**Background**

Wire and tube bending shops still take finished parts out of their machines by hand. The work is dull, and it puts people next to moving tools. We build the bending machines and want to supply a six-axis handling robot arm with them, complete with its stand, valves and gripper. The control cabinet exists already.

**Goals**

- Carry 6 kg at the tool flange, gripper included, and a further 10 kg of equipment on the forearm.
- Reach at least 1,400 mm from the upright axis to the wrist centre.
- Turn through more than a full circle about the upright axis. Bend the wrist at least 115° each way.
- Turn the three main axes at 130°/s or more, and the tool about its own axis at 550°/s or more.
- Return to a taught point within ±0.2 mm.
- Survive a gripper collision at the teaching speed of 250 mm/s.

**Constraints**

- 600 robots a year, at a works cost of no more than €15,000 each without the cabinet.
- Arm no heavier than 230 kg. Whole installation no heavier than 900 kg.
- Stand within 1.4 m square, cables not counted, on a concrete floor that cannot be prepared beforehand.
- Tool face to ISO 9409-1-40-4-M6.
- Supply from the cabinet, which is fed with 400 V three-phase and gives 24 V for auxiliaries; air at 6 bar.
- Every axis must hold its position after an emergency stop or power loss.
- A fitter must be able to zero each axis on site without taking covers off.
- Workshop air with oil mist and metal dust, 10 to 40 °C.
- We are machine builders with our own foundry and machine shop. No single tool may cost more than €12,000, and we cannot make precision reducers or motors.

**Design reasoning**

**What the arm has to hold up**

The worst static case is the arm stretched out level. My mass budget is 60 kg for the base, 70 kg for the column, 25 kg for the link arm, 38 kg for the forearm and 12 kg for the wrist: 205 kg in all.

- About the shoulder (A2): (25 × 0.3 + 38 × 0.75 + 12 × 1.27 + 6 × 1.5 + 10 × 0.85) kg m × 9.81 = 670 N m.
- About the elbow (A3): (38 × 0.1 + 12 × 0.62 + 6 × 0.87 + 10 × 0.2) kg m × 9.81 = 180 N m.
- About the wrist bend (A5), with the load's centre 245 mm out: 6 × 9.81 × 0.245 = 14.4 N m.

**Decisions**

1. **Link lengths.** The shoulder stands 300 mm ahead of the upright axis. The link arm is 650 mm long, and the wrist centre lies 600 mm ahead of the elbow and 155 mm above it. Reach is 300 + 650 + √(600² + 155²) = 1,570 mm.

2. **No counterbalance.** A spring or gas strut would take up the 670 N m, but it adds cost, weight and wear. An 11 N m servo motor through a 119:1 cycloidal reducer at 80% gives 11 × 119 × 0.8 = 1,047 N m, rated at 1,040 N m continuously and 2,100 N m at peak. A single planetary stage of 10:1 would need a motor of about 70 N m just to hold the stretched arm. The price aim puts the same motor and reducer on A1 and A2, so one size is bought 1,200 times a year.

3. **Main drives.** Each reducer's own angular-contact bearings carry the next link, which saves separate joint bearings.
   - A1 and A2: 3,200 rpm / 120 gives 160°/s; rated at 152°/s.
   - A3: 4.5 N m × 119 × 0.8 = 428 N m, rated at 425 N m against 180 N m static; also 152°/s.

4. **Wrist motors behind the elbow.** Motors in the wrist would put 6 kg at 600 mm ahead of A3, or 35 N m. Behind the elbow they pull the other way. Three nested shafts of 25, 17 and 8 mm carry the drive forward to strain-wave reducers in the wrist. The reducers set the ratings, since each motor of 0.8 N m gives more through them.
   - A4: 100:1, 40 N m, 250°/s at 4,170 rpm.
   - A5: 80:1, 24 N m, 355°/s at 4,730 rpm. The load takes 14.4 N m of this.
   - A6: 50:1, 17 N m, 660°/s at 5,500 rpm, under the motor's 6,000.
   - The inner shaft runs in two bushes. I estimate that it whirls at about 10,000 rpm; to be tested.

5. **Past a full circle.** A fixed stop post and the dog under the column would together block about 28°, leaving 332°. So the post slides 24° each way in a groove, and A1 works over ±185°. In a runaway the post's shoe crushes an aluminium sleeve at 32 kN or more: 32 kN × 33 mm = 1,056 J. The stretched arm brings 404 J and the motor adds 620 J.

6. **A floor that nobody has drilled.** When peak A2 torque swings the stretched arm (69 kg m, inertia about 67 kg m²) through upright, the floor takes 2,100 × (1 + 69 × 0.755 / 67) = about 3,700 N m. Bolted straight to concrete, the hardest-loaded foot bolt would pull 2 × 3,700 / (3 × 0.232) = 10.6 kN, on a pattern that must be met exactly. A steel plate 1,200 mm square and 50 mm thick adds 565 kg. The whole then weighs 800 kg and resists 800 × 9.81 × 0.54 = 4,240 N m by weight alone; the lever is 585 mm to the edge of the pads, less about 45 mm for the arm's overhang. The plate tips hardest over its rear edge, when the arm leans 55° forward and is driven further down. Gravity then helps the motor, and the shoulder lifts the plate 885 mm from that edge: 2,100 + 69 × (2,100 + 555) / 67 × (0.755 × cos 55° + 0.885 × sin 55°) = about 5,270 N m. The overhang now adds to the lever, so weight resists with 800 × 9.81 × 0.63 = 4,940 N m. Four M10 resin anchors are drilled through the placed plate; they keep it from creeping, and from turning in a crash. As weight alone falls short here, they must also hold the plate down. With half as much again on the swing, 7,900 N m, they must add 7,900 − 4,940 = 2,960 N m. The two on the lifting side stand 995 mm from the edge that it tips over, and pull 2,960 / (2 × 0.995) = about 1,490 N each, which is little for an M10 anchor in sound concrete. A runaway into A2's buffers may pull harder; that pull has to be worked out before release.

7. **Links.** The base is ductile iron, because stiffness counts there and weight hardly does. Column, link arm, forearm and wrist are A356-T6 aluminium, which keeps the moving mass down. The link arm stands on one side only, so the forearm swings past it and the A2 and A3 motors sit on the free side. Its two scooped openings support the casting core and later let the cables in.

8. **Lines through turning joints.** Around the base post a 43 mm hose carries the motor and resolver harnesses, air and the valve line in a rolling U of 147 mm radius. A 40 mm conduit with a 33 mm bore crosses shoulder and elbow. Its lines fill (2 × 8² + 6 × 7² + 6² + 4²) / 33² = 44%. The gripper's hoses hang in a loop under the wrist.

9. **Stopping, zeroing and collisions.**
   - Every motor has a brake that closes without current. A2's must hold about 670 / 119 = 5.6 N m.
   - Resolvers keep electronics out of the motors. A motor error of 0.1° is 0.1° / 119 at the axis, or 0.02 mm at full reach.
   - Each axis has a sprung pin over a vee notch. A dial gauge screws on from outside.
   - Disc springs hold the gripper plate with 720 N. It tips at 720 N × 37 mm = 27 N m and opens a switch that stops the drives.

**Making 600 a year**

- Base, links, motor carrier and wrist housings: sand-cast, then milled. Pressure dies of this size would break the limit of €12,000 a tool. I expect the patterns to keep within it; each, with its core boxes, must be quoted before release. The shapes need draft, and 3 mm of stock on main seats.
- Connector boxes and wrist covers: two of each per robot, so 1,200 a year pay for simple gravity dies, whose price must be checked against the same limit.
- Covers, lids, brackets and rails: laser-cut sheet, tapped in jigs where needed.
- Floor plate and pads: flame-cut, then drilled.
- Shafts, sleeves, gauge cartridges, motor adapter and tool flange: turned. Fast seal tracks are hardened and ground.
- Pinions: turned, hobbed and case-hardened.
- Conduit clamps and gripper plates: milled from stock. Trailing stop and gripper fingers: milled, then hardened.
- Gaskets: die-cut. Resolver board: FR4, fitted and soldered.
- Bought: motors, reducers, bearings, belts, bevel gears, seals, connectors, valve group and gripper.

**Assembly and service**

1. Pads, floor plate, base, trailing stop, A1 reducer, connector boxes.
2. Column with its fittings, then the A1 motor from above.
3. A2 reducer and motor, then the link arm, screwed from inside its hub.
4. Wrist on the bench. Forearm with its A3 reducer onto the link arm, then the A3 motor and the wrist.
5. Rear pulleys, belts, motor carrier and wrist motors. The belts are laid on through a side window.
6. Harness, valves, gripper. The drum cover is a springy steel band, wrapped on last.
7. Oil, zeroing, running in.

For service, the band comes off sideways and the rear belts are checked through the window.

**Check against the brief**

- 6 kg at the flange and 10 kg on the forearm: met in static torque, with 670 of 1,040 N m at A2, 180 of 425 N m at A3 and 14.4 of 24 N m at A5, plus about 2 N m for the wrist's own moving end; full-speed cycles to be tested.
- Reach: met, 1,570 mm against 1,400.
- More than a full circle: met, 370°. Wrist bend: met, ±130° against ±115°.
- Speeds: met, 152°/s on the main axes against 130, and 660°/s at the tool against 550.
- Repeatability: to be tested; I expect ±0.1 mm.
- Collision at 250 mm/s: not met along the tool's axis; from the side, to be tested. The plate gives an estimated 4.5° to a push from the side, which is not enough at full speed, and nothing to a push straight along the tool's axis. A bought overload coupling that also yields lengthwise must replace it before release; its stroke has to be worked out, and it takes from the payload and from A5's 24 N m.
- 600 a year: the processes suit it; capacity to be tested.
- Cost: not costed; the sum must be done before release and held against €15,000. Shared A1 and A2 drives, sand castings and the missing counterbalance serve it.
- Mass: met by budget, 205 of 230 kg for the arm and 800 of 900 kg in all.
- Floor space: met, 1,230 × 1,200 mm over pads and plate, within 1,400 mm square. Unprepared floor: met, as the anchors are drilled through the placed plate.
- Tool face: met, four M6 on a 40 mm circle, with a 25 mm recess and a 6 mm pin hole.
- Supply: met, 400 V motors on the cabinet's servo stages, 24 V for brakes, valve and resolver board, and air at 6 bar.
- Holding after a stop: brakes on all six axes; holding torque to be tested.
- Zeroing with covers on: met on all six axes.
- Oil mist and dust, 10 to 40 °C: to be tested. Gear rooms are sealed. The connector boxes have gaskets under their lids. At the back, toward the drum, slit rubber bushes close them round the harnesses, as metal dust can short live contacts. The belt window's cover has a gasket too.

Weak spots; the sleeve and the gripper must change before release, the rest I accept:

- The crush sleeve takes only about 3% more than the 1,024 J reckoned, which leave out the motor's spinning rotor; to be tested. A bigger sleeve, with more room to fold, must be worked out with the rotor and a margin; post, dog and the dog's seat in the column must be checked for the harder blow.
- The shoulder seat may tilt about 4 mrad at peak torque, some 5 mm at the wrist, so the arm must settle before it grips.
- The gripper closes with 250 N and holds parts of about 2 kg by friction at full speed, well under the robot's rating. A part may be thrown, so a stronger gripper must hold whatever the 6 kg leave for it; it will weigh more itself.
- One bevel gear is bonded, because its bore leaves no room for a keyway.
- A4 and A5 also turn the axes beyond them, which the controller must correct.

The new coupling, sleeve and gripper are not in the model yet: it still has the sprung gripper plate, the present crush sleeve and the 250 N gripper.

design.py (build123d, millimetres) builds the pieces and their assembly, and ends with product, the parts list, where each made piece names the folder of its shop programs. Its other words: bodies: what moves as one, the first standing still; joins: how the copies of a body hold; joints: a tree, each at 0 in the pose drawn; stops: copies that meet at the end of a range; couples: gears, screws, belts and cables; followers: pushed along until they touch; springs: their two ends; cables: drawn only; order: each copy with the way it comes from, and how far; show: about six seconds of the product at work; stands: false if it is held, hung or bolted down; mounted: what a wall, door or bench holds; pushed: stays until it is moved on; carries: the load of its use; yearly: how many are made in a year; spec: the ratings, loads, sizes and flows of such a product; drives: what moves each axis; tools: tool points with their payload. Part 1 of 6:

FILE: design.py
"""Six-axis handling robot for 6 kg on its floor plate, with valve group and gripper."""
import math
from bisect import bisect
from collections import namedtuple
from functools import cache
from itertools import accumulate

from build123d import *


PX, NX, PY, NY, PZ, NZ = (1, 0, 0), (-1, 0, 0), (0, 1, 0), (0, -1, 0), (0, 0, 1), (0, 0, -1)
UP, DOWN = (Align.CENTER, Align.CENTER, Align.MIN), (Align.CENTER, Align.CENTER, Align.MAX)
CUT = Mode.SUBTRACT


def frame(origin, normal, turn=0):
    """A place whose z points along one of the main directions."""
    return Plane(origin, PY if abs(normal[0]) > 0.9 else PX, normal).location * Rot(0, 0, turn)


def ring(at, pcd, count, start=0):
    return [at * Rot(0, 0, start + 360 * k / count) * Pos(pcd / 2, 0, 0) for k in range(count)]


def spots(at, points):
    return [at * Pos(x, y, 0) for x, y in points]


def corners(x, y):
    return [(x, y), (-x, y), (-x, -y), (x, -y)]


def facing(point, other):
    """A place at a point, whose x points to another."""
    return Pos(*point) * Rot(0, 0, math.degrees(math.atan2(other[1] - point[1], other[0] - point[0])))


def lifted(places, height):
    return [p * Pos(0, 0, height) for p in places]


def polar(radius, angle):
    return radius * math.cos(math.radians(angle)), radius * math.sin(math.radians(angle))


def radial(radius, angle, z):
    return Rot(0, 0, angle) * frame((radius, 0, z), PX)


# Axes
A2_OUT, A2_UP, LINK_L, A4_UP, FOREARM_L, FLANGE_OUT = 300, 675, 650, 155, 600, 125
HOME = Location()

# Shop standards
DRAFT, STOCK, LEAD = 1.5, 3, 0.5  # casting draft, machining stock, lead-in chamfer
FIT = 0.02  # play of a pilot or a keyed seat, taken off the shaft
PRESS, BOND = 0.04, 0.03  # interference of a pressed pin or bush, and play of a bearing ring that is set in retaining compound
BEARING_FIT = 0.01  # interference of a k5 seat in a ring that turns under its load
GASKET_T, GASKET_GAP = 1, 0.8
PITCH = {3: 0.5, 4: 0.7, 5: 0.8, 6: 1, 8: 1.25, 10: 1.5, 12: 1.75, 16: 2, 20: 2.5}
CLEAR = {3: 3.4, 4: 4.5, 5: 5.5, 6: 6.6, 8: 9, 10: 11, 12: 13.5, 20: 22}
HEAD = {3: (5.5, 2.5), 4: (7, 3), 5: (8.5, 4), 6: (10, 5), 8: (13, 6), 10: (16, 8), 12: (18, 10)}  # ISO 4762 head and key
SINK = {3: 6.5, 4: 8, 5: 10, 6: 11, 8: 15, 12: 20}  # counterbores
COUNTERSINK = {3: 6.7, 6: 13.4, 12: 26.9}  # ISO 10642
RUN_OUT = 3  # pitches of core hole under a blind thread
DIAMOND_W, DIAMOND_LAND = 0.8, 0.25  # a diamond pin's width between its points, and its lands, in diameters
PLUG_M, PLUG_PITCH, PLUG_THREAD, PLUG_SPOT = 8, 1, 10, 16  # M8 x 1 for screw plugs, DIN 906 and DIN 910

# Floor plate
PLATE_W, PLATE_T, PLATE_CORNER = 1200, 50, 20
PAD_W, PAD_D, PAD_T, PAD_SHIFT = 200, 140, 30, 60
FOOT = PAD_T + PLATE_T
PAD_AT, PAD_ANCHOR = 545, (135, 40)
PAD_SCREWS = corners(PAD_AT, PAD_AT)
# The site's four M10 resin anchors are drilled and tightened through the placed plate: each head bears on its pad, at the bottom of a hole in the plate
ANCHOR_HOLES, ANCHOR_WAY, ANCHOR_D = corners(PAD_AT - PAD_ANCHOR[0], PAD_AT - PAD_ANCHOR[1]), 18, 12
PLATE_HOLES, JACK_HOLES = ([(x * r, y * r) for x, y in ((1, 0), (0, 1), (-1, 0), (0, -1))] for r in (505, 555))  # M10 for fixtures; M16 for eyebolts, and for jack screws while the pads are shimmed level

# Base
FOOT_R, FOOT_T, FLOOR_T, LIP_W, LIP_TOP = 214, 32, 12, 12, 52
LUG_ANGLES, LUG_R, LUG_ROOT, LUG_TIP, BOLT_R, BOLT_SEAT = (-90, 30, 150), 258, 85, 48, 232, 30
BOLT_RIM = 24, 3  # radius and height of the rim round a foot bolt
FOOT_BOLTS = [polar(BOLT_R, a) for a in LUG_ANGLES]
FOOT_PINS, FOOT_PIN_D, FOOT_PIN_L, FOOT_PIN_SINK = [polar(232, a - 9) for a in LUG_ANGLES[:2]], 12, 50, 22  # a round pin and a diamond pin
POST_FOOT, POST_TOP, POST_WALL, POST_ROOF, BASE_H = 151, 140, 12, 40, 384
SUMP_H, SUMP_DRAIN = 18, radial(POST_TOP, -22.5, BASE_H - 14)  # oil room under the A1 reducer
ROOF_HOLES = [polar(112, a) for a in (45, 135, 225, 315)]  # vents and drains of the stop groove, which also hold it for machining
DRAIN_HOLES = [polar(175, a) for a in (45, 135, 225, 315)]
BACK_W, BACK_Y, BACK_H, BACK_STEP = 164, 226, 280, 7  # wall for the connector boxes
DRUM_R, DRUM_T, DRUM_H, DRUM_SCREW_Z = 205, 0.8, 327, 42  # it ends under the skirt's rim, so that it comes off sideways
SEAM_H, SEAM_BEND, SEAM_SCREW_OUT, SEAM_SCREW_Z = 14, 1, 8, (298, 343)  # the flanges of its ends, at the back
LIP_R = DRUM_R - DRUM_T - 0.15
DRUM_SCREW_ANGLES, DRUM_NOTCH = (0, 58, 122, 180), 27  # screws, and half the angle of the notch for the back wall
STOP_R, STOP_SWING, STOP_GROOVE_D, STOP_GROOVE_H = 112, 24, 24, 24  # trailing stop: A1 ends at 190 degrees each way
STOP_POST_W, STOP_POST_H = 13, 42
STOP_SHOE, STOP_POST, STOP_OVERRUN = 26, 3, 20  # half the arcs of its shoe and of its post, and the arc of a crash
STOP_COVER_R, STOP_COVER_W, STOP_COVER_T, STOP_COVER_ARC = 118.5, 46, 6, 90  # the cover lies flush, so that the dog passes close over it
STOP_FLOOR, STOP_DOG_Z, STOP_BOSS_Z = BASE_H - STOP_COVER_T - STOP_GROOVE_H, BASE_H + 2, BASE_H + 15
STOP_END, STOP_PLAY, STOP_BOSS = STOP_SWING + STOP_SHOE + STOP_OVERRUN, 0.3, (119, 84, 44)  # the boss of the dog: its middle, length and width
Shoulder = namedtuple("Shoulder", "d length m thread head head_h key")  # ISO 7379
STOP_DOG, STOP_DOG_ROOT = Shoulder(20, 40, 16, 22, 30, 14, 10), (-132, -108, 430, 482)  # the dog is the head of a shoulder screw; the metal round its thread: front, rear, bottom, top
# In a runaway the shoe crushes an aluminium sleeve at 32 kN or more: 3600 N m against the motor's peak of 2100. Its 33 mm take 1050 J, of which the motor
# adds 620 and the stretched, loaded arm brings 404 at full speed. The sleeve is then replaced. Its head lies in a cross slot
CRUSH_BORE, CRUSH_D, CRUSH_L, CRUSH_NECK, CRUSH_HEAD, CRUSH_PAD, CRUSH_TILT, CRUSH_PLAY = 13, 20, 62, 10, 10, 6, 16, 0.2
CRUSH_AT = [Rot(0, 0, 90 + s * (STOP_SWING + STOP_SHOE)) * Pos(STOP_R, 0, STOP_FLOOR + (STOP_GROOVE_H - CRUSH_PLAY) / 2) * Rot(0, 0, s * CRUSH_TILT)
            * frame((0, s * ((STOP_GROOVE_D - STOP_PLAY) / 2 + CRUSH_PAD), 0), (0, s, 0)) for s in (1, -1)]
STOP_SCREWS = [polar(131, 90 + a) for a in range(-80, 81, 20)]
BASE_EARTH = frame((-50, BACK_Y + BACK_STEP, 18), PY, 180)

# Connector boxes
BOX_W, BOX_H, BOX_D, BOX_WALL, BOX_FLOOR, LID_T = 156, 112, 70, 4, 6, 4
BOX_AT = [frame((0, BACK_Y, z), PY) for z in (96, 214)]
BOX_SCREWS, LID_SCREWS, BOX_WAY, BOX_WAY_D, BOX_WAY_L = corners(22, 24), corners(68, 46), (-44, 0), 42, 42
BOARD_W, BOARD_H, BOARD_T, BOARD_X, STANDOFF_H = 90, 76, 1.6, 17, 12
BOARD_HOLES, BOARD_SUPPLY, BOARD_INPUTS = corners(40, 33), (-38.5, 17), [(x, y) for y in (32, -32) for x in (-22, 0, 22)]
SOCKET_X, SOCKET_FLANGE, SOCKET_BODY, SOCKET_WAY, SOCKET_HOLES = -14, (113, 45, 4), (93, 43, 29), (82, 35), corners(51.5, 16)  # rectangular power connector, size 16 B
DATA_FLANGE, DATA_WAY, DATA_HOLES = (25, 2.5), 20, corners(9.9, 9.9)  # M23 flange socket
SOCKET_SCREWS, DATA_SCREWS = [(SOCKET_X + x, y) for x, y in SOCKET_HOLES], [(BOX_WAY[0] + x, y) for x, y in DATA_HOLES]
MOTOR_GLANDS, DATA_GLANDS, GLAND_M, GLAND_BORE = [(44, 37), (44, -37)], [(4, 0), (46, 0)], 20, 14

# Cycloidal reducers: case, pilot, screw ring, output flange and its screw ring
Cyclo = namedtuple("Cyclo", "od length pilot pilot_l pcd screws m out out_pcd out_screws")
MAIN = Cyclo(186, 50, 140, 8, 166, 16, 8, 144, 122, 16)
ELBOW = Cyclo(146, 42, 110, 8, 131, 16, 6, 114, 94, 12)
CYCLO_RATIO, OUT_STAND, OUT_RECESS, OUT_WEB, ECCENTRIC_D = 119, 14, 3, 16, 58
FACE_RING_R, RIM_RING = 37, 3.5  # O-rings on the output face: inside its screws, and from its rim
MOTOR_TO_CASE = 67
OUT_WASHER, OUT_SPOT = (8.4, 16, 1.6), 18  # hardened washers under the output screws, and their spot faces
SPLINE_M, SPLINE_Z, PINION_HUB, PINION_FROM, PINION_TEETH, PINION_TO = 1.25, 36, 40, 7, 60, 80

# Servo motors: square, length, flange, pilot, screw circle, screw, its hole and the flute for its head, shaft, key, and the way that the plugs point
Motor = namedtuple("Motor", "square length flange pilot pcd m hole flute shaft shaft_l key way")
BIG = Motor(126, 250, 12, 110, 130, 8, 9, 15, 24, 50, 8, 1)
MID = Motor(102, 196, 10, 95, 115, 8, 9, 15, 24, 50, 8, 1)
SMALL = Motor(72, 122, 8, 60, 75, 5, 6.5, 12, 14, 40, 5, -1)
MOTOR_PILOT_L, PLUG_BOX, PLUG_UP, PLUG_BACK, PLUG_IN = 6, 26, 17, 30, 12
Plug = namedtuple("Plug", "d length barrel cable")
POWER_PLUG, SIGNAL_PLUG = Plug(28, 72, 23, 18), Plug(26, 52, 20, 16)  # M23 power and signal families, which do not mate with each other

# Rotating column
SKIRT = [(362, 0, 230), (400, -17, 247), (408, -20, 250), (413, -20, 244), (426, -12, 170), (458, 0, 105)]  # height, centre, radius
SKIRT_ROOM = [(362, 0, 220), (398, -15, 233), (403, -15, 226), (415, -12, 168), (442, 0, 112)]
A1_OUT = BASE_H + MAIN.length + OUT_STAND
HUB_R, HUB_BORE, HUB_TOP, ADAPTER_T, ADAPTER_SCREWS = 97, 140, 492, 14, 8
ADAPTER_PILOT, ADAPTER_RING, ADAPTER_THREAD = 11, -8, 15
SHIELD_R, SHIELD_HALF, SHIELD_FLARE, SHIELD_WALL, WEB = 178, 55, 90, 9, (-8, 6)
SHIELD_FRONT, SHIELD_REAR = (-229, 385), (-100, 385)
SHIELD_LUGS, STRUT = (78, -22), ((-140, 425), (-250, 590))
PLINTH, PLINTH_HALF = (-114, -40, 436, HUB_TOP - 2), 66  # ties the shield to the hub: front, rear, bottom, top
PLINTH_GUSSET = [(-116, 484), (-116, 514), (-100, 490), (-100, 484)]
EAR, EAR_ROOT, EAR_R = [(-200, 403), (-200, 411), (-54, 436), (-44, 436), (-38, 403)], 120, 245  # the ramp on the skirt under the A2 motor
A2_STOPS, STOP_RIB_W = (117, -57), 26  # where the buffers meet their ribs
OUTER_RIBS = [(20, 170), (60, 170), (120, 170), (160, 170), (205, 180), (255, 235), (290, 176), (335, 170)]  # angle and reach
HOOD = [(-66, 400), (-66, 490), (45, 490), (165, 425), (165, 400)]
HOOD_END, HOOD_WALL, HORN_END, HOOD_RIB = 212, 9, 248, ((34, 454), (-50, 476), 9)
LINK_FACE = -82
A2_SEAT = LINK_FACE - OUT_RECESS + OUT_STAND + MAIN.length
A3_SEAT = LINK_FACE - OUT_RECESS + OUT_STAND + ELBOW.length
CHAMBER_L, CHAMBER_NECK, CHAMBER_BULGE = 41, 24, 10  # oil chamber behind a reducer
COLUMN_HOLDER = frame((-165, -60, 459), NY, 180)
HOLDER_ROOM, HOLDER_PAD, HOLDER_PAD_AT = 30, (56, 44, 24), (-134, -76, 445)  # the room before a holder's seat, and the pad under the deck that keeps its wall there
LEAD_HOLES, LEAD_HOLE_D, LEAD_SEAT, LEAD_SEAT_D = [(-136, -27), (-136, 21), (-180, -3)], 38, 483, 46  # they pass the motor plugs, and then get slit grommets that grip the leads
LEAD_D, LEADS_APART, A2_LEAD_CLIP_AT = 9, 10, (25, 548)  # the leads of the A1 and A2 motors, and the clip of the latter on the shield's back
# Three M12 threads take DIN 580 eyebolts (340 kg each) for a lifting cross, with A2 at 10 and A3 at 60 degrees. The eyebolts come out before the robot runs
LIFT_POINTS, LIFT_M, LIFT_SPOT, LIFT_BOSS, LIFT_DEPTH = [(20, -276, 848), (-150, 112, 459), (150, 112, 437)], 12, 32, 18, 35
LIFT_PADS = -2, 6, 6  # the cast pads' height over their seats: the first stays inside the shield's rim
HOLDER_W, HOLDER_H, HOLDER_T, HOLDER_SCREWS, CONDUIT_D = 82, 58, 16, [(-31, 19), (31, 19)], 40  # the corrugated conduit's bore is 33, and its lines fill 44% of it
CONDUIT_WAY, CAP_SCREW_X, CAP_GRIP, CAP_THREAD = (48, 41), 30, 15, 11.5  # the way passes a plug beside the other leads; two screws draw a cap onto each holder
BREAKOUT, BREAKOUT_AT, BREAKOUT_SCREWS = (44, 70, 30), Pos(-171, 55, 385), [(-12, 22), (12, 22)]  # the harnesses part into the motors' leads here, without a joint
INSERT_D, INSERT_L, INSERT_SQUEEZE = 46, 13, 0.4  # the rubber insert that grips the conduit in its holder, and what the cap takes off each of its faces
VALVE_CABLE_D, CABLE_APART, HOSE_D, HOSES_APART = 16, 30, 6, 7
# In the drum all four lines run in one thin-walled corrugated hose, bore 39. It lies between post and lip, turns up in a rolling U and carries its own upper run
LOOP_D, LOOP_R, LOOP_TURN, LOOP_LOW, LOOP_HIGH, LOOP_CLIP_ANGLES = 43, 175, 307, 70, 365, (176, 184)
HARNESSES = [(22, (0, 8.3)), (16, (0, -11.3)), (6, (-12.5, -5.5)), (6, (-15.5, 1))]  # motors, resolvers, air and valve: diameter, and lane (up in the lower run, outward)
HANGER_AT, HANGER_W, HANGER_T, HANGER_FOOT, HANGER_L = Rot(0, 0, 212) * Pos(145, 0, 400), 40, 4, 44, 82  # the bracket that drives the loop
HANGER_SCREWS, HANGER_PAD = [(28, -11), (28, 11)], 48
CLIP_T, CLIP_W, CLIP_REACH = 2, 12, 8  # P-clips
GAUGE_L, GAUGE_HEX, GAUGE_HEX_H, GAUGE_TOP, GAUGE_GAP, GAUGE_SINK, GAUGE_BOSS = 12, 10, 5, 12, 3, 20, 15  # zeroing cartridges
NOTCH_DEPTH, NOTCH_L, GAUGE_STROKE = 1, 6, 2  # the vee under each of them, and the pin's way to its bottom
A1_NOTCH = Rot(0, 0, -20) * Pos(134, 0, BASE_H)
A1_GAUGE = A1_NOTCH * Pos(0, 0, GAUGE_L + GAUGE_GAP)

# Link arm
LINK_R, LINK_NECK, LINK_TOP_R, LINK_DEPTH, LINK_EDGE, LINK_WALL, SCOOP_EDGE = 93, 62, 73, 143, 26, 12, 3
LOWER_SCOOP = [(-235, 120), (-196, 76), (-165, 20), (-150, -40), (-146, -105)]  # across, along the arm
UPPER_SCOOP = [(-235, 478), (-198, 522), (-163, 572), (-141, 622), (-131, 680), (-130, 735)]
A2_LUG_R, A2_LUG_W, A2_LUG_SPAN, A2_LUG_END, A2_LUG_WALL = 135, 44, (102, 160), -16, 26
A3_LUG_R, A3_LUG_ANGLE, A3_LUG_END, A3_TAB_T = 95, 20, -52, 30
A3_STOP, A3_FLANK, A3_LUG_TIP = 72, (72, 110), (124, 20)  # where a buffer meets the lug, and the span of its flat flank
LINK_HOLES = [(s * y, z) for y, z in ((55, 84), (30, 545)) for s in (1, -1)]  # hold it for machining
LINK_PAD, LINK_OUTER_PAD = (-62, 285), frame((LINK_FACE - LINK_DEPTH, -30, 360), NX)
LINK_EARTH = frame((LINK_FACE - OUT_RECESS - OUT_WEB, 0, 25), NX)
LINK_CLIPS, LINK_CLIP_BOSS = [frame((-164, y, z), NX) for y, z in ((36, 82), (28, 518))], 10  # they keep the conduit off the edges of the scoops
Buffer = namedtuple("Buffer", "d length m stud")
A2_BUFFER, A3_BUFFER, A5_BUFFER = Buffer(40, 30, 8, 20), Buffer(24, 20, 8, 9), Buffer(10, 2.5, 4, 6)

# Forearm: along it, bottom, top, half width, fullness
ARM_ROWS = [(10, 82, 221, 44, 3.5), (-34, 72, 220, 47, 3.5), (-78, 76, 217, 50, 3.3), (-122, 87, 214, 52, 3), (-166, 95, 212, 53, 2.8),
            (-210, 99, 211, 53, 2.8), (-240, 99, 211, 53, 3.4), (-266, 98, 212, 54, 4.4), (-293, 98, 212, 54, 4.5)]
ARM_ROOM = [(-10, 88, 213, 38, 3.2), (-44, 82, 212, 41, 3.2), (-78, 84, 210, 43, 3.1), (-122, 94, 207, 45, 2.9), (-166, 102, 205, 46, 2.7),
            (-210, 106, 204, 46, 2.6), (-250, 110, 200, 44, 2.2), (-290, 112, 198, 43, 2), (-335, 112, 198, 43, 2)]
ARM_FRONT, ARM_PILOT, ARM_REAR = -290, 92, 48
ARM_HUB_R, GUARD_R, GUARD_WALL, GUARD_X = 76, 101, 10, (-10, 44)
BELT_BOX, BELT_ROOM = (-46, 120, 81, -14), (-33, 107, 66, 8)  # left, right, half height, front
PEDESTAL = (-235, -70, 43, 227)  # front, rear, half width, top
ARM_HOLDER = frame((36, -150, 66), PX)
MOTOR_PAD_R, ARM_HOLES = 71, [(-77, 53), (72, -56), (-59, -59)]  # the holes as in the link arm
BRACKET_HALF, BRACKET_END, BUFFER_X = 22, -78, -66
WRIST_SCREWS, WRIST_PIN, DOWEL_D, DOWEL_L = corners(37, 47), (42, 34), 6, 16
WINDOW_AT, WINDOW, WINDOW_COVER, WINDOW_SCREWS = frame((117.5, 25.5, A4_UP), PX), (31, 84), (42, 116, 3), [(0, -50), (0, 50)]  # to lay on and check the rear belts
VALVE_SCREWS = [(x, y) for x in (-33, 33) for y in (-222, -84)]
# A rail under the belt cover carries the six leads of the wrist motors to their plugs, and a clip ahead of the holder ends the valve's conduit
RAIL_AT, RAIL_T, RAIL_SCREWS, RAIL_CLIPS, WRIST_LEAD_D = frame((WINDOW_AT.position.X, 0, 88), PX), 6, [(-2, 0), (22, 0)], [(110, -23), (215, -23)], 7
RAIL_EDGES = [(-10, 7, 3), (-10, -8, 3), (14, -32, 6), (225, -32, 3), (225, -14, 3), (42, -14, 6), (32, 7, 3)]
VALVE_CLIP = Pos(0, ARM_HOLDER.position.Y - HOLDER_W / 2, ARM_HOLDER.position.Z) * Rot(0, 0, DRAFT) * frame((12, 0, 0), NY, 90)

# Wrist motors and belts. Places along the forearm count from the wrist centre.
CARRIER_T, CARRIER_SCREWS, CARRIER_PINS = 12, [(-31, 56), (-31, -56), (20, 73), (20, -73), (113, 63), (113, -63)], [(-39, 0), (36, 73)]
REAR_TEETH, REAR_BELT, BELT_PITCH = 26, 300, 5
REAR_C = (REAR_BELT - REAR_TEETH * BELT_PITCH) / 2
MOTOR_UP = 38
MOTOR_BORES = [SMALL.pilot + 5, SMALL.pilot + 5, SMALL.pilot]  # the A4 and A5 motors go in 2.5 nearer their shafts, with the belt slack, and are then drawn back and screwed down
MOTOR_SIDE = math.sqrt(REAR_C ** 2 - MOTOR_UP ** 2)
MOTOR_SEATS = [(MOTOR_SIDE, -MOTOR_UP, CARRIER_T), (MOTOR_SIDE, MOTOR_UP, 31), (0, 0, 72)]  # A4, A5, A6: across, up, behind the forearm
A4_BELT_AT, A5_BELT_AT, REAR_PULLEY_W, REAR_BEARING_AT = 622, 641, 13, 601
OUTER_D, OUTER_BORE, OUTER_FROM, OUTER_TO = 25, 18, 216, 633
MIDDLE_D, MIDDLE_BORE, MIDDLE_SEAT, MIDDLE_JOURNAL, MIDDLE_TO = 17, 9, 14, 15, 654.5
INNER_D, INNER_FROM, INNER_TO, INNER_NOSE = 8, 77, 667, 5
NEEDLE_D, NEEDLE_L = 20, 12
COUPLING_D, COUPLING_HUB, COUPLING_GAP = 30, 11, 13  # backlash-free jaw coupling, size 14
# Two bushes in the middle shaft carry the inner one, which then whirls at about 10000 rpm (7000 with no help from the coupling) against 5500 in service. The wrist's oil wets them.
GUIDE_D, GUIDE_L, GUIDE_AT, GUIDE_PRESS, GUIDE_PLAY = 10, 10, (167, 595), 0.03, 0.05  # a mandrel sizes their bores as it presses them in

# In-line wrist
BODY_REAR, BARREL_R = 188, 53
HOUSING_REAR = FOREARM_L + ARM_FRONT
HOUSING_FLANGE, HOUSING_FLANGE_T, HOUSING_BORE, HOUSING_ROOM, BULKHEAD_T = (108, 114, 24), 12, 92, 84, 10
CHEEK_IN, CHEEK_OUT, CHEEK_HALF, CHEEK_REAR, CHEEK_NOSE, CHEEK_TAIL = 29, 54, 41, 170, 28, 14
FORK_END = 56  # the inner cheeks are milled up to here, 2 clear of the swivel's faces
BARREL = [(0, 68), (29.5, 74), (36, 85), (38, 118), (BARREL_R - 2, 150), (BARREL_R, 160), (BARREL_R, BODY_REAR + STOCK), (0, BODY_REAR + STOCK)]
COVER_H, COVER_WALL, COVER_EDGE, COVER_RIBS, COVER_ARC, COVER_PANEL = 19, 3.5, 7, (48, 72, 140), (28, 55), 1
COVER_SCREWS = [(y, s * z) for y, z in ((-29, 29), (60, 34), (158, 31)) for s in (1, -1)]
COVER_ROOM = [(165, 22), (150, 25), (142, 35), (76, 35), (66, 27), (54, 27), (44, 35), (-10, 35), (-35, 12)]
SWIVEL_HALF, SWIVEL_R, HEAD_R, HEAD_END, HEAD_RIM = 27, 40, 39, 118, 112
HEAD_CONE, HEAD_BOSSES, HEAD_BOSS_HALF = (60, 82), [(-70, 20), (-70, -20)], 26  # the bosses stay within the swivel's faces, so that they pass the fork
A4_RATIO, A5_RATIO, A6_RATIO = 100, 80, 50
HOLLOW_FLANGE, HOLLOW_FLANGE_T, HOLLOW_PCD, HOLLOW_D, HOLLOW_L, HOLLOW_CASE_PCD = 90, 8, 82, 74, 42, 62  # A4 reducer
FLAT_D, FLAT_L, FLAT_PCD, FLAT_OUT, FLAT_SCREWS = 70, 20, 62, 50, 8  # A5 and A6 reducers
A5_OUT_PCD, A5_OUT_SCREWS, A6_OUT_PCD, A6_STAND, SWIVEL_WALL, SWIVEL_ROOM = 26, 8, 15, 2, 5, 42
DRIVE_PIN_D, DRIVE_PIN_L, DRIVE_PIN_AT = 4, 5, [(18, 0)]  # between the A6 reducer and the tool flange
A5_STAND = CHEEK_OUT - FLAT_L - SWIVEL_HALF + 1
WRIST_TEETH, A5_BELT, A6_BELT, WRIST_BELT_W, WRIST_PULLEY_W, WRIST_BELT_X = 20, 385, 305, 8, 10.5, 61
A5_CROSS, A6_CROSS = ((length - (WRIST_TEETH + 1) * BELT_PITCH) / 2 for length in (A5_BELT, A6_BELT))  # a tension roller takes up the spare tooth
ROLLERS, ROLLER_D, ROLLER_STUD, ROLLER_THROW, ROLLER_GRIP = [(92, 14.1), (36, 16.8)], 30, 14, 1.5, 9.5
BEVEL_M, BEVEL_Z, BEVEL_FACE, BEVEL_HUB, BEVEL_BACK, BEVEL_SCREW = 1.5, 20, 7, 22, 25, 21  # mitre gears, from the apex
BEVEL_SHIM, BEVEL_BEARING, BEVEL_KEY_TO = 0.5, 27, 24  # each gear backs on a shim that is chosen to set its mesh
SLEEVE_D, SLEEVE_NOSE, SLEEVE_SEAT, SLEEVE_END, SLEEVE_FLANGE, SLEEVE_PCD, SLEEVE_RING = 35, 18, 48, 52, 47, 41, 43
CROSS_D, CROSS_COLLAR, CROSS_FROM, CROSS_TO, INPUT_TO = 10, 12.5, 12, 68.5, 95
# The gears run in ISO VG 150 synthetic gear oil, in two sealed rooms that are half full: the body's and the swivel's. Each has a filler and a drain.
SLEEVE_SEAL, MIDDLE_SEAL, INNER_SEAL, SWIVEL_SEAL, A5_SEAL = (10, 17, 5), (17, 30, 7), (8, 12, 3), (35, 45, 4), (45, 55, 4)
# The tracks of the seals on the four kinds of fast shaft and on the gear sleeve are induction-hardened, and plunge-ground without lead.
SLEEVE_SEAL_AT, MIDDLE_SEAL_AT, A5_SEAL_SINK, A4_RING_R, A5_RING_R = 41, 180, 4, 24, 19
BODY_PLUGS, SWIVEL_PLUGS = ([frame((0, y, s * r), (0, 0, s)) for s in (1, -1)] for y, r in ((102, 36.4), (0, SWIVEL_R - 1)))
FLANGE_D, FLANGE_PCD, FLANGE_RECESS, FLANGE_PIN = 50, 40, 25, 6  # ISO 9409-1-40-4-M6
FLANGE_L, FLANGE_WEB = FLANGE_OUT - HEAD_CONE[1] - FLAT_L - A6_STAND, 8
A4_GAUGE = frame((0, BODY_REAR - 1 + GAUGE_L + GAUGE_GAP, 62), PY)
A5_LUG_R, A5_LUG_ANGLE, A5_LUG_W = 53, -70, 14  # the lugs of the A5 cartridge and its vee
A5_NOTCH = frame((-SWIVEL_HALF, *polar(A5_LUG_R, A5_LUG_ANGLE)), NX, -A5_LUG_ANGLE)
A5_GAUGE = A5_NOTCH * Pos(0, 0, GAUGE_L + GAUGE_GAP)
A6_GAUGE = frame((0, -107.5, FLANGE_D / 2 + GAUGE_L + GAUGE_GAP), PZ)

# Gripper, counted from the tool flange
SHIM_W, SHIM_H, SHIM_T = 76, 64, 3
TOOL_W, TOOL_H, TOOL_CORNER, TOOL_NECK, TOOL_STEP, TOOL_TOP, MOUNT_T = 76, 88, 6, 62, 24, 36, 10
# Four stacks of disc springs hold the gripper's plate with 720 N. It tips at 27 N m: over the 21.5 of the rated load in the hardest start, and under what the wrist's reducers bear for a moment.
# It then gives 4.5 degrees, enough to stop in from the 250 mm/s of teaching. A switch under it stops the drives, and two ball-ended pins, in a hole and in a slot, seat it again.
SPRING_BOLTS, STACK_L, STACK_WASHER, SPRING_HOLE = corners(29, 35), 19, (6, 12, 1), 8
SPRING_BOLT = Shoulder(6, MOUNT_T + STACK_L + STACK_WASHER[2], 5, 9.5, 10, 4.5, 3)
LOCATORS, LOCATOR_D, LOCATOR_SHANK, LOCATOR_L, LOCATOR_SLOT = [(-30, 0), (30, 0)], 6, 4, 8, 9
SWITCH, SWITCH_NOSE, SWITCH_SCREWS, SWITCH_SLOT, SWITCH_GAP = (8, 26, 5), -4, [(0, 8), (0, 17)], 10, 1  # it lets go when the plate's middle has lifted 0.5
SWITCH_AT, SWITCH_LEAD_D, SWITCH_LANE = Pos(0, 0, TOOL_TOP - SWITCH_GAP - SWITCH[2]), 3, (HOSES_APART / 2, 3)
GRIP_W, GRIP_H, GRIP_L, GRIP_SCREWS, JAW_STROKE = 54, 54, 48, corners(18, 19), 6
GRIP_AT = TOOL_TOP + MOUNT_T
STRIP_AT, STRIP_T, STRIP_SCREWS = frame((GRIP_W / 2, 0, 26), PX), 1.5, [(-14, 0), (14, 0)]
JAW_TOP, JAW_Y, FINGER_FOOT, FINGER_T = GRIP_L + 6, 15, (36, 7), 12
FINGER = [(8, 0), (27, 0), (27, 37), (12, 50), (0.5, 50), (0.5, 43), (7, 36), (0.5, 29), (0.5, 25), (8, 21)]  # up, ahead
FINGER_SCREWS = [(-12.5, JAW_Y + 2), (12.5, JAW_Y + 2)]
FINGER_PINS, FINGER_PIN_D, FINGER_PIN_L = [(0, JAW_Y + 2 + s * 5.5) for s in (1, -1)], 3, 8

# Valve group
VALVE_PLATE_T, VALVE_BLOCK, VALVE_Y, VALVE_BOLTS = 4, (64, 96, 50), -160, [(0, -120), (0, -200)]

# Where the links and their drives stand
BASE = Pos(0, 0, FOOT)
LINK = BASE * Pos(0, -A2_OUT, A2_UP)
ARM = LINK * Pos(0, 0, LINK_L)
WRIST = ARM * Pos(0, -FOREARM_L, A4_UP)
TOOL = WRIST * frame((0, -FLANGE_OUT, 0), NY)
A1_CASE = frame((0, 0, BASE_H), PZ)
A2_CASE = frame((A2_SEAT, -A2_OUT, A2_UP), NX)
A3_CASE = frame((A3_SEAT, 0, 0), NX)
A1_MOTOR = frame((0, 0, HUB_TOP + ADAPTER_T), NZ, -90)
A2_MOTOR = A2_CASE * Pos(0, 0, -MOTOR_TO_CASE) * Rot(0, 0, 90)
A3_MOTOR = A3_CASE * Pos(0, 0, -MOTOR_TO_CASE) * Rot(0, 0, 180)
CARRIER = Pos(0, ARM_REAR, A4_UP)
WRIST_MOTORS = [frame((x, y, z), NY, 0 if x else -90) for x, z, y in MOTOR_SEATS]
ALONG = frame((0, 0, 0), PY)
HALF_TOOTH = Rot(0, 0, 180 / BEVEL_Z)
SLEEVES = [frame((0, A5_CROSS, 0), PX), frame((0, A6_CROSS, 0), NX), frame((0, 0, 0), NX), frame((0, 0, 0), NY)]
CROSSES = [at * HALF_TOOTH for at in SLEEVES[:3]]
A4_UNIT = ALONG * Pos(0, 0, BODY_REAR)
A5_UNIT = frame((CHEEK_OUT, 0, 0), NX)
A6_UNIT = frame((0, -HEAD_CONE[1], 0), NY)
FLIP = Rot(180, 0, 0)
A2_GAUGE = frame((A2_LUG_END + GAUGE_GAP + GAUGE_L, -A2_OUT, A2_UP + A2_LUG_R), PX)
A3_LUG = polar(A3_LUG_R, A3_LUG_ANGLE)
A3_GAUGE = frame((A3_LUG_END + GAUGE_GAP + GAUGE_L, *A3_LUG), PX)
A2_BUFFERS = [frame((A2_LUG_END - A2_BUFFER.d / 2, s * A2_LUG_W / 2, A2_LUG_R), (0, s, 0)) for s in (1, -1)]
A3_BUFFERS = [frame((BUFFER_X, s * (BRACKET_HALF - 3), -A3_LUG_R), (0, s, 0)) for s in (1, -1)]
COLUMN_PLUGS = [frame((HUB_R - 1, 0, 476), PX), *ring(A2_MOTOR * FLIP, 146, 2)]  # oil filler and drain
ARM_PLUGS = ring(A3_MOTOR * FLIP, 118, 2, 90)
POST_LEAN = math.atan((POST_FOOT - POST_TOP) / (BASE_H + STOCK - FLOOR_T - 8))
# At each end of the loop one clip squeezes a rubber insert onto the lines, and a second holds the hose
POST_CLIP_Z = LOOP_LOW + LOOP_D / 2 + CLIP_REACH
CLIP_SCREWS = [Rot(0, 0, a) * Pos(POST_TOP + (BASE_H + STOCK - POST_CLIP_Z) * math.tan(POST_LEAN), 0, POST_CLIP_Z) * Rot(0, 90 - math.degrees(POST_LEAN), 180) for a in LOOP_CLIP_ANGLES]
HANGER_CLIPS = [Pos(HANGER_T, s * HANGER_W / 4, LOOP_HIGH - LOOP_D / 2 - CLIP_REACH - HANGER_AT.position.Z) * Rot(0, 90, 0) for s in (-1, 1)]
CHEEKS = [frame((s * CHEEK_OUT, 0, 0), (s, 0, 0)) for s in (1, -1)]
ROLLER_PLACES = [cheek * Pos(*at) for cheek, at in zip(CHEEKS, ROLLERS)]
ROLLER_SCREWS = [at * Pos(ROLLER_THROW, 0) for at in ROLLER_PLACES]
NOSE_FOOT, NOSE_TOP = (Vector(0, y, r) for r, y in BARREL[1:3])
A5_BUFFERS = [Rot(0, turn, 0) * frame((NOSE_FOOT + NOSE_TOP) / 2, tuple(Vector(PX).cross(NOSE_TOP - NOSE_FOOT))) for turn in (0, 180)]
LINK_NOTCHES = [frame((A2_LUG_END, 0, A2_LUG_R), PX, 90), frame((A3_LUG_END, A3_LUG[0], LINK_L + A3_LUG[1]), PX, A3_LUG_ANGLE)]
A4_NOTCH = frame((0, BODY_REAR, A4_GAUGE.position.Z), PY, 90)
A6_NOTCH, A6_NOTCH_L = radial(FLANGE_D / 2, 90, FLANGE_L - FLANGE_OUT - A6_GAUGE.position.Y) * Rot(0, 0, 90), 3
DRUM_SCREWS = [radial(DRUM_R, a, DRUM_SCREW_Z) for a in DRUM_SCREW_ANGLES]
SEAM_SCREWS = [frame((DRUM_T, DRUM_R + SEAM_SCREW_OUT, z), PX) for z in SEAM_SCREW_Z]


def case_screws(at, c):
    return ring(at, c.pcd, c.screws, 180 / c.screws)


def output_screws(at, c):
    return ring(at * Pos(0, 0, c.length + OUT_STAND), c.out_pcd, c.out_screws, 180 / c.out_screws)


def motor_screws(at, m):
    return ring(at * FLIP, m.pcd, 4, 45)


def sleeve_screws(at):
    return ring(at * Pos(0, 0, SLEEVE_SEAT), SLEEVE_PCD, 4, 45)


def cover_screws(side):
    return [frame((side * CHEEK_OUT, y, z), (side, 0, 0)) for y, z in COVER_SCREWS]


# Features. Each works on the part that is being built; a place's z points out of the metal.

def drill(places, d, depth):
    with Locations(*places):
        Cylinder(d / 2, depth, align=DOWN, mode=CUT)


def tap(places, d, depth, blind=True):
    drill(places, d, depth)
    if blind:
        drill(places, round(d - PITCH[d], 1), depth + RUN_OUT * PITCH[d])


def countersink(places, d):
    with Locations(*places):
        Cone(0, d / 2, d / 2, align=DOWN, mode=CUT)


def skim(places, d, height=2 * STOCK):
    """Faces a pad: takes off what stands over it."""
    with Locations(*places):
        Cylinder(d / 2, height, align=UP, mode=CUT)


def blend(radius, where=lambda point: True):
    """Fillets the seam that the last feature left."""
    fillet([e for e in edges(Select.NEW) if where(e.center())], radius)


def pilot(d):
    return d - FIT


def flanks(places, buffer):
    """Milled seats for the buffers on both sides of a lug."""
    with Locations(*places):
        Box(buffer.d + 4, 80, 6, align=UP, mode=CUT)


def notch(at, length=NOTCH_L):
    """A 90 degree vee along a place's x, as a pointed cutter leaves it."""
    with BuildSketch(Plane(at * Rot(0, 90, 0))) as vee:
        Polygon((0, -NOTCH_DEPTH), (NOTCH_DEPTH, 0), (0, NOTCH_DEPTH), align=None)
    extrude(vee.sketch, length / 2, both=True, mode=CUT)
    countersink(ring(at, -length, 2), 2 * NOTCH_DEPTH)


def oil_holes(places, depth):
    drill(places, PLUG_M, PLUG_THREAD)
    drill(places, PLUG_M - PLUG_PITCH, depth)


def window(at, size, radius):
    with BuildSketch(Plane(at)) as s:
        RectangleRounded(*size[:2], radius)
    return s.sketch


def turned(profile, at=HOME, mode=Mode.ADD):
    """Revolves an outline of (radius, height) about a place's z."""
    plane = Plane(at)
    with BuildSketch(Plane(plane.origin, plane.x_dir, -plane.y_dir)) as outline:
        Polygon(*profile, align=None)
    revolve(outline.sketch, Axis(plane.origin, plane.z_dir), mode=mode)


def o_ring_groove(seat_d, z):
    """For a 2 mm cord, squeezed 20%."""
    turned(tube(seat_d - 3.2, seat_d + 1, z - 1.3, z + 1.3), mode=CUT)


def face_groove(r, at):
    """For a 2 mm cord in a face."""
    turned(tube(2 * r - 2.6, 2 * r + 2.6, -1.6, 0), at, CUT)


def seat(at, d, depth):
    """A fitting bore with its lead-in."""
    turned([(0, 0), (d / 2 + LEAD, 0), (d / 2, -LEAD), (d / 2, -depth), (0, -depth)], at, CUT)


def boss(at, r, height, mode=Mode.ADD):
    """A round boss or pocket with draft."""
    turned([(0, 0), (r, 0), (r - abs(height) * math.tan(math.radians(DRAFT)), height), (0, height)], at, mode)


def broken(profile, size=LEAD):
    """A turned outline with its outside corners chamfered."""
    points, out = [Vector(*p) for p in profile], []
    sense = sum(a.cross(b).Z for a, b in zip(points, points[1:] + points[:1]))
    for a, p, b in zip(points[-1:] + points[:-1], points, points[1:] + points[:1]):
        u, v = p - a, b - p
        if p.X > 0 and u.cross(v).Z * sense > 0 and abs(u.dot(v)) < 1e-6 and min(u.length, v.length) > 2 * size:
            out += [p - u.normalized() * size, p + v.normalized() * size]
        else:
            out.append(p)
    return [(p.X, p.Y) for p in out]


def tube(bore, d, start, end):
    return [(bore / 2, start), (d / 2, start), (d / 2, end), (bore / 2, end)]


def drafted(sketch, low, high):
    """Extrudes a sketch on the parting plane both ways, with draft."""
    for amount in (low, high):
        if amount:
            extrude(sketch, abs(amount), dir=sketch.faces()[0].normal_at() * math.copysign(1, amount), taper=DRAFT)


def side_rect(y0, y1, z0, z1, radius=4):
    with BuildSketch(Plane.YZ) as s:
        with Locations(((y0 + y1) / 2, (z0 + z1) / 2)):
            RectangleRounded(abs(y1 - y0), abs(z1 - z0), radius)
    return s.sketch


def side_bar(a, b, width):
    with BuildSketch(Plane.YZ) as s:
        SlotCenterPoint(((a[0] + b[0]) / 2, (a[1] + b[1]) / 2), b, width)
    return s.sketch


def key_outline(d, start, end):
    """A round-ended key on the +x side of a shaft, at the floor of its seat."""
    with BuildSketch(Plane.YZ.offset(d / 2 - KEYS[d].seat)) as s:
        with Locations((0, (start + end) / 2)):
            SlotOverall(end - start, KEYS[d].width, rotation=90)
    return s.sketch


def hub_keyway(bore, width, depth, start, end):
    with Locations(((bore / 2 + depth) / 2, 0, (start + end) / 2)):
        Box(bore / 2 + depth, width, end - start, mode=CUT)


def standard_keyway(bore, start, end):
    hub_keyway(bore, KEYS[bore].width, KEYS[bore].hub, start, end)


def key_top(d):
    return d / 2 - KEYS[d].seat + KEYS[d].height


def section(y, low, high, half, n):
    """A full, rounded outline across the forearm. Both halves lean in from the parting by the draft."""
    mid, edges, lean = (low + high) / 2, [], half * math.tan(math.radians(DRAFT))
    for side in (1, -1):
        turns = [k * math.pi / 400 for k in range(401)]
        rise = [abs(math.sin(t)) ** (2 / n) if 0 < k < 400 else 0 for k, t in enumerate(turns)]
        fine = [Vector(side * half * r, y, mid + (high - mid - lean * r) * math.copysign(abs(math.cos(t)) ** (2 / n), math.cos(t))) for t, r in zip(turns, rise)]
        run = [0, *accumulate((b - a).length for a, b in zip(fine, fine[1:]))]
        steps = [(bisect(run, s := run[-1] * k / 12) - 1, s) for k in range(1, 12)]
        points = [fine[0], *(fine[i] + (fine[i + 1] - fine[i]) * ((s - run[i]) / (run[i + 1] - run[i])) for i, s in steps), fine[-1]]
        ways = [Vector(way * side * half, 0, -lean).normalized() * (run[-1] / 12) for way in (1, -1)]
        edges.append(Edge.make_spline(points, ways, parameters=list(range(13)), scale=False))
    return Face(Wire(edges))


def discs(rows):
    return [Face(Wire.make_circle(r, Plane((0, y, z)))) for z, y, r in rows]


def tooth_flank(module, teeth, radius, backlash):
    """Half the angle that an involute tooth spans at a radius."""
    pitch, pressure = module * teeth / 2, math.radians(20)
    roll = math.acos(min(pitch * math.cos(pressure) / radius, 1))
    return (math.pi * module / 2 - backlash) / (2 * pitch) + math.tan(pressure) - pressure - math.tan(roll) + roll


def spline_outline(z, grow=0.0):
    radii = [SPLINE_M * (SPLINE_Z / 2 + k) for k in (-1.25, 0, 1)]
    at = lambda r, a: polar(r + grow, math.degrees(a))
    with BuildSketch(Plane.XY.offset(z)) as s:
        with BuildLine():
            step = 2 * math.pi / SPLINE_Z
            for k in range(SPLINE_Z):
                rise, fall, after = ([at(r, (k + j) * step + side * tooth_flank(SPLINE_M, SPLINE_Z, r, -grow)) for r in radii] for j, side in ((0, -1), (0, 1), (1, -1)))
                ThreePointArc(*rise)
                Line(rise[2], fall[2])
                ThreePointArc(*fall)
                Line(fall[0], after[0])
        make_face()
    return s.sketch


# Floor plate and base

def make_floor_plate():
    top = Pos(0, 0, PLATE_T)
    with BuildPart() as plate:
        with BuildSketch():
            RectangleRounded(PLATE_W, PLATE_W, PLATE_CORNER)
        extrude(amount=PLATE_T)
        tap(spots(top, FOOT_BOLTS), 20, PLATE_T, blind=False)
        tap(spots(top, PLATE_HOLES), 10, 20)
        tap(spots(top, JACK_HOLES), 16, PLATE_T, blind=False)
        drill(spots(top, ANCHOR_HOLES), ANCHOR_WAY, PLATE_T)
        drill(spots(top, FOOT_PINS), FOOT_PIN_D, PLATE_T)
        drill(spots(top, PAD_SCREWS), CLEAR[12], PLATE_T)
        countersink(spots(top, PAD_SCREWS), COUNTERSINK[12])
    return plate.part


def make_pad():
    with BuildPart() as pad:
        with BuildSketch():
            with Locations((PAD_SHIFT, 0)):
                RectangleRounded(PAD_W, PAD_D, 10)
        extrude(amount=PAD_T)
        tap([Pos(0, 0, PAD_T)], 12, PAD_T, blind=False)
        drill([Pos(*PAD_ANCHOR, PAD_T)], ANCHOR_D, PAD_T)
    return pad.part

@cache
def post_room():
    with BuildPart() as room:
        with BuildSketch(Plane.XZ) as s:
            Polygon((0, -STOCK), (POST_FOOT - POST_WALL + 1, -STOCK), (POST_TOP - POST_WALL + 1, BASE_H - POST_ROOF), (0, BASE_H - POST_ROOF), align=None)
            fillet(s.vertices().group_by(Axis.Y)[-1].sort_by(Axis.X)[-1], 10)
        revolve(axis=Axis.Z)
    return room.part


@cache
def base_casting():
    room, wall = post_room(), back_wall()
    with BuildPart() as base:
        with BuildSketch(Plane.XY.offset(-STOCK)) as foot:
            Circle(FOOT_R)
            for angle in LUG_ANGLES:
                with Locations(Rot(0, 0, angle)):
                    Polygon((FOOT_R - 30, -LUG_ROOT), (LUG_R, -LUG_TIP), (LUG_R, LUG_TIP), (FOOT_R - 30, LUG_ROOT), align=None)
            fillet(foot.vertices(), 20)
        extrude(amount=FOOT_T + STOCK, taper=DRAFT)
        fillet(base.edges().group_by(Axis.Z)[-1], 3)
        boss(Pos(0, 0, FOOT_T), LIP_R, LIP_TOP - FOOT_T)
        for at in spots(Pos(0, 0, FOOT_T - 4), FOOT_BOLTS):
            boss(at, BOLT_RIM[0], BOLT_RIM[1] + 4)
        with BuildSketch(Plane.XZ) as trough:
            Polygon((0, FLOOR_T), (LIP_R - LIP_W - 2, FLOOR_T), (LIP_R - LIP_W, LIP_TOP), (0, LIP_TOP), align=None)
            fillet(trough.vertices().group_by(Axis.Y)[0].sort_by(Axis.X)[-1], 6)
        revolve(axis=Axis.Z, mode=CUT)
        with BuildSketch(Plane.XZ) as post:
            Polygon((0, 0), (POST_FOOT + 8, 0), (POST_FOOT + 8, FLOOR_T), (POST_FOOT, FLOOR_T + 8), (POST_TOP, BASE_H + STOCK), (0, BASE_H + STOCK), align=None)
        revolve(axis=Axis.Z)
        add(room, mode=CUT)
        add(wall)
        blend(3)
    return base.part


@cache
def back_wall():
    with BuildPart() as wall:
        with BuildSketch(Plane.XY.offset(-STOCK)):
            with Locations((0, BACK_Y - 20)):
                RectangleRounded(BACK_W + 16, 60, 12)
        extrude(amount=BACK_H + STOCK, taper=DRAFT)
        turned([(0, -STOCK), (LIP_R - 5, -STOCK), (LIP_R + 3, BACK_H), (0, BACK_H)], mode=CUT)
    return wall.part


def stop_groove(width, swing, radius=STOP_R):
    with BuildSketch() as s:
        with BuildLine(mode=Mode.PRIVATE) as path:
            CenterArc((0, 0), radius, 90 - swing, 2 * swing)
        SlotArc(path.edges()[0], width)
    return s.sketch


def stop_recess(play=0):
    return stop_groove(STOP_COVER_W + play, STOP_COVER_ARC, STOP_COVER_R)


def crush_slots():
    """The room in which each crush sleeve folds, and the neck and the cross slot that hold it: their ends and width."""
    flat = lambda at, x, z: Vector(*tuple((at * Pos(x, 0, z)).position)[:2], STOP_FLOOR)
    room, head, half = CRUSH_L - CRUSH_NECK - STOP_GROOVE_D / 2, CRUSH_L + CRUSH_HEAD / 2, STOP_GROOVE_H / 2
    return [slot for at in CRUSH_AT for slot in ((flat(at, 0, 0), flat(at, 0, room), STOP_GROOVE_D), (flat(at, 0, room), flat(at, 0, CRUSH_L), CRUSH_D), (flat(at, -half, head), flat(at, half, head), CRUSH_HEAD))]


def crush_slot(start, end, width):
    with BuildSketch(Plane.XY.offset(STOP_FLOOR)) as s:
        SlotCenterPoint(tuple((start + end) / 2)[:2], tuple(end)[:2], width)
    return s.sketch


def make_base():
    casting = base_casting()
    with BuildPart() as base:
        add(casting)
        skim([frame((0, 0, 0), NZ), A1_CASE], 2 * LUG_R + 20)
        with Locations(frame((0, BACK_Y, FOOT_T + 2), PY), frame((0, BACK_Y + BACK_STEP, 0), PY)):
            Box(2 * BACK_W, BACK_H, 20, align=(Align.CENTER, Align.MAX, Align.MIN), mode=CUT)
        drill(spots(Pos(0, 0, FLOOR_T), DRAIN_HOLES), CLEAR[6], FLOOR_T)
        seat(A1_CASE, MAIN.pilot, SUMP_H)
        oil_holes([SUMP_DRAIN * Pos(0, 0, 1)], POST_TOP - MAIN.pilot / 2 + 3)
        tap(case_screws(A1_CASE, MAIN), MAIN.m, 3 * MAIN.m)
        extrude(A1_CASE * stop_recess(1), STOP_COVER_T, dir=NZ, mode=CUT)
        extrude(A1_CASE * stop_groove(STOP_GROOVE_D, STOP_END), BASE_H - STOP_FLOOR, dir=NZ, mode=CUT)
        for slot in crush_slots():
            extrude(crush_slot(*slot), STOP_GROOVE_H, dir=PZ, mode=CUT)
        tap(spots(A1_CASE * Pos(0, 0, -STOP_COVER_T), STOP_SCREWS), 6, 16)
        drill(spots(A1_CASE, ROOF_HOLES), CLEAR[6], POST_ROOF + 2)
        notch(A1_NOTCH)
        bolts = spots(Pos(0, 0, BOLT_SEAT), FOOT_BOLTS)
        skim(bolts, 40)
        drill(bolts, CLEAR[20], BOLT_SEAT)
        drill(spots(Pos(0, 0, FOOT_T), FOOT_PINS), FOOT_PIN_D, FOOT_T)
        for at in BOX_AT:
            tap(spots(at, BOX_SCREWS), 6, 32, blind=False)
            drill(spots(at, [BOX_WAY]), BOX_WAY_D, BOX_WAY_L)
        tap([BASE_EARTH], 8, 17)
        tap(DRUM_SCREWS, 5, LIP_W + 4, blind=False)
        tap(CLIP_SCREWS, 5, POST_WALL + 2, blind=False)
    return base.part


NOTCH_H, SEAM_GAP = BACK_H + 2 - FOOT_T, 0.02


def make_drum_cover():
    """A springy band that is wrapped round the base with the column in place. Two screws draw its flanged ends together, which pulls it tight on the lip."""
    with BuildPart() as drum:
        with BuildSketch() as band:
            Circle(DRUM_R)
            with Locations((0, DRUM_R)):
                Rectangle(2 * DRUM_T, 2 * SEAM_H)
            Circle(DRUM_R - DRUM_T, mode=CUT)
            fillet(band.vertices().sort_by_distance((0, DRUM_R))[:2], SEAM_BEND)
            with Locations((0, DRUM_R)):
                Rectangle(SEAM_GAP, 3 * SEAM_H, mode=CUT)
            fillet(band.vertices().sort_by_distance((0, DRUM_R - DRUM_T))[:2], SEAM_BEND + DRUM_T - SEAM_GAP / 2)
        extrude(amount=DRUM_H)
        drill([Pos(0, 0, -FOOT_T) * at for at in lifted(DRUM_SCREWS, 1)], CLEAR[5], 6)
        drill([Pos(0, 0, -FOOT_T) * at for at in SEAM_SCREWS], CLEAR[4], 2 * DRUM_T)
        with BuildSketch():
            Polygon((0, 0), *[polar(2 * DRUM_R, 90 + s * DRUM_NOTCH) for s in (-1, 1)], align=None)
        extrude(amount=NOTCH_H, mode=CUT)
    return drum.part


SHOE_W, SHOE_H = STOP_GROOVE_D - STOP_PLAY, STOP_GROOVE_H - STOP_PLAY


def make_trailing_stop():
    with BuildPart() as stop:
        extrude(stop_groove(SHOE_W, STOP_SHOE), SHOE_H, dir=PZ)
        extrude(stop_groove(STOP_POST_W, STOP_POST), STOP_POST_H, dir=PZ)
    return stop.part


CRUSH_END = CRUSH_L + CRUSH_HEAD - CRUSH_PLAY / 2
CRUSH_R, CRUSH_HEAD_R = (CRUSH_D - CRUSH_PLAY) / 2, (STOP_GROOVE_H - CRUSH_PLAY) / 2
CRUSH_PROFILE = [(CRUSH_BORE / 2, 0), *broken([(0, 0), (CRUSH_R, 0), (CRUSH_R, CRUSH_L), (CRUSH_HEAD_R, CRUSH_L), (CRUSH_HEAD_R, CRUSH_END), (0, CRUSH_END)], 0.3)[1:-1], (CRUSH_BORE / 2, CRUSH_END)]


def make_stop_sleeve():
    with BuildPart() as sleeve:
        turned(CRUSH_PROFILE)
    return sleeve.part


def make_stop_cover():
    with BuildPart() as cover:
        with BuildSketch():
            add(stop_recess())
            add(stop_groove(STOP_POST_W + 1.5, STOP_SWING + STOP_POST + STOP_OVERRUN), mode=CUT)
            with Locations(*STOP_SCREWS):
                Circle(CLEAR[6] / 2, mode=CUT)
        extrude(amount=STOP_COVER_T)
        countersink(spots(Pos(0, 0, STOP_COVER_T), STOP_SCREWS), COUNTERSINK[6])
    return cover.part


def rounded(points, z=0):
    """An outline of corners (x, y, radius)."""
    with BuildSketch(Plane.XY.offset(z)) as s:
        Polygon(*[p[:2] for p in points], align=None)
        for radius in sorted({p[2] for p in points}):
            fillet([v for v in s.vertices() if any(r == radius and math.dist((x, y), (v.X, v.Y)) < 0.01 for x, y, r in points)], radius)
    return s.sketch


def make_gasket(outer, inner, holes):
    with BuildPart() as gasket:
        extrude(rounded(outer), GASKET_T, dir=PZ)
        extrude(rounded(inner), GASKET_T, dir=PZ, mode=CUT)
        drill(spots(Pos(0, 0, GASKET_T), holes), CLEAR[4], GASKET_T)
    return gasket.part


BOX_LUG = [(BOX_W / 2 - BOX_WALL, BOX_H / 2 - 15.5, 4), (BOX_W / 2 - 15.5, BOX_H / 2 - 15.5, 5), (BOX_W / 2 - 15.5, BOX_H / 2 - BOX_WALL, 4)]
BOX_ROOM = [(sx * x, sy * y, r) for sx, sy in corners(1, 1) for x, y, r in BOX_LUG[::sx * sy]]
BOX_GASKET = [(x, y, 9) for x, y in corners(BOX_W / 2, BOX_H / 2)], BOX_ROOM, LID_SCREWS
BOX_RIM = BOX_D - GASKET_GAP


def make_box_gasket():
    return make_gasket(*BOX_GASKET)


@cache
def box_room():
    with BuildPart() as pocket:
        extrude(rounded(BOX_ROOM, BOX_D + 2), BOX_D + 2 - BOX_FLOOR, dir=NZ, taper=DRAFT)
        fillet(pocket.edges().group_by(Axis.Z)[0], 2)
    return pocket.part


@cache
def box_casting():
    room = box_room()
    with BuildPart() as box:
        with BuildSketch(Plane.XY.offset(BOX_D + 2)):
            RectangleRounded(BOX_W, BOX_H, 9)
        extrude(amount=-BOX_D - 4, taper=DRAFT)
        add(room, mode=CUT)
    return box.part


def make_connector_box():
    casting, floor = box_casting(), Pos(0, 0, BOX_FLOOR)
    with BuildPart() as box:
        add(casting)
        skim([Pos(0, 0, BOX_RIM), FLIP], 2 * BOX_W)
        tap(spots(Pos(0, 0, BOX_RIM), LID_SCREWS), 4, 10)
        drill(spots(floor, BOX_SCREWS), CLEAR[6], BOX_FLOOR)
        drill(spots(floor, [BOX_WAY]), BOX_WAY_D, BOX_FLOOR)
        tap(spots(floor * Pos(BOARD_X, 0), BOARD_HOLES), 3, BOX_FLOOR, blind=False)
    return box.part


def lid_plate(glands):
    top = Pos(0, 0, LID_T)
    extrude(window(HOME, (BOX_W, BOX_H), 9), LID_T)
    drill(spots(top, LID_SCREWS), CLEAR[4], LID_T)
    drill(spots(top, glands), GLAND_M + 0.5, LID_T)
    return top


def make_motor_lid():
    with BuildPart() as lid:
        top = lid_plate(MOTOR_GLANDS)
        extrude(window(Pos(SOCKET_X, 0), SOCKET_WAY, 2), LID_T, mode=CUT)
        tap(spots(top, SOCKET_SCREWS), 4, LID_T, blind=False)
    return lid.part


def make_box_lid():
    with BuildPart() as lid:
        top = lid_plate(DATA_GLANDS)
        drill(spots(top, [BOX_WAY]), DATA_WAY, LID_T)
        tap(spots(top, DATA_SCREWS), 3, LID_T, blind=False)
    return lid.part


def make_resolver_board():
    with BuildPart() as board:
        Box(BOARD_W, BOARD_H, BOARD_T, align=UP)
        drill(spots(Pos(0, 0, BOARD_T), BOARD_HOLES), 3.2, BOARD_T)
    return board.part


# Rotating column

def on_shield(radius, angle):
    """A point beside the shoulder axis; the angle counts from straight ahead upward."""
    ahead, up = polar(radius, angle)
    return -A2_OUT - ahead, A2_UP + up


def tangent(point, side):
    dy, dz = point[0] + A2_OUT, point[1] - A2_UP
    return on_shield(SHIELD_R, math.degrees(math.atan2(dz, -dy) + side * math.acos(SHIELD_R / math.hypot(dy, dz))))


def shield_outline(x=0, inset=0):
    with BuildSketch(Plane.YZ.offset(x)) as s:
        with BuildLine():
            front, rear = tangent(SHIELD_FRONT, 1), tangent(SHIELD_REAR, -1)
            Polyline(front, SHIELD_FRONT, SHIELD_REAR, rear)
            ThreePointArc(rear, on_shield(SHIELD_R, 90), front)
        make_face()
        if inset:
            offset(amount=-inset, kind=Kind.INTERSECTION)
    return s.sketch


@cache
def shield():
    with BuildPart() as part:
        drafted(shield_outline(), -SHIELD_FLARE, SHIELD_FLARE)
        for side, floor in zip((-1, 1), WEB):
            with BuildPart(mode=CUT) as pocket:
                extrude(shield_outline(side * SHIELD_FLARE, SHIELD_WALL + 1), SHIELD_FLARE - abs(floor), dir=(-side, 0, 0), taper=DRAFT)
                fillet(pocket.faces().sort_by(Axis((0, 0, 0), (side, 0, 0)))[0].edges(), 5)
        for side in (-1, 1):
            with BuildSketch(Plane.XZ):
                with BuildLine():
                    knee, toe = (side * SHIELD_HALF, 590), (side * (SHIELD_FLARE - 1), 405)
                    TangentArc(knee, toe, tangent=(0, -1))
                    Polyline(toe, (toe[0], 380), (side * 100, 380), (side * 100, 900), (knee[0], 900), knee)
                make_face()
            extrude(amount=2 * A2_OUT, mode=CUT)
        fillet([e for e in part.edges() if abs(abs(e.center().X) - SHIELD_HALF) < 0.01 and e.length > 300], 2.5)
    return part.part
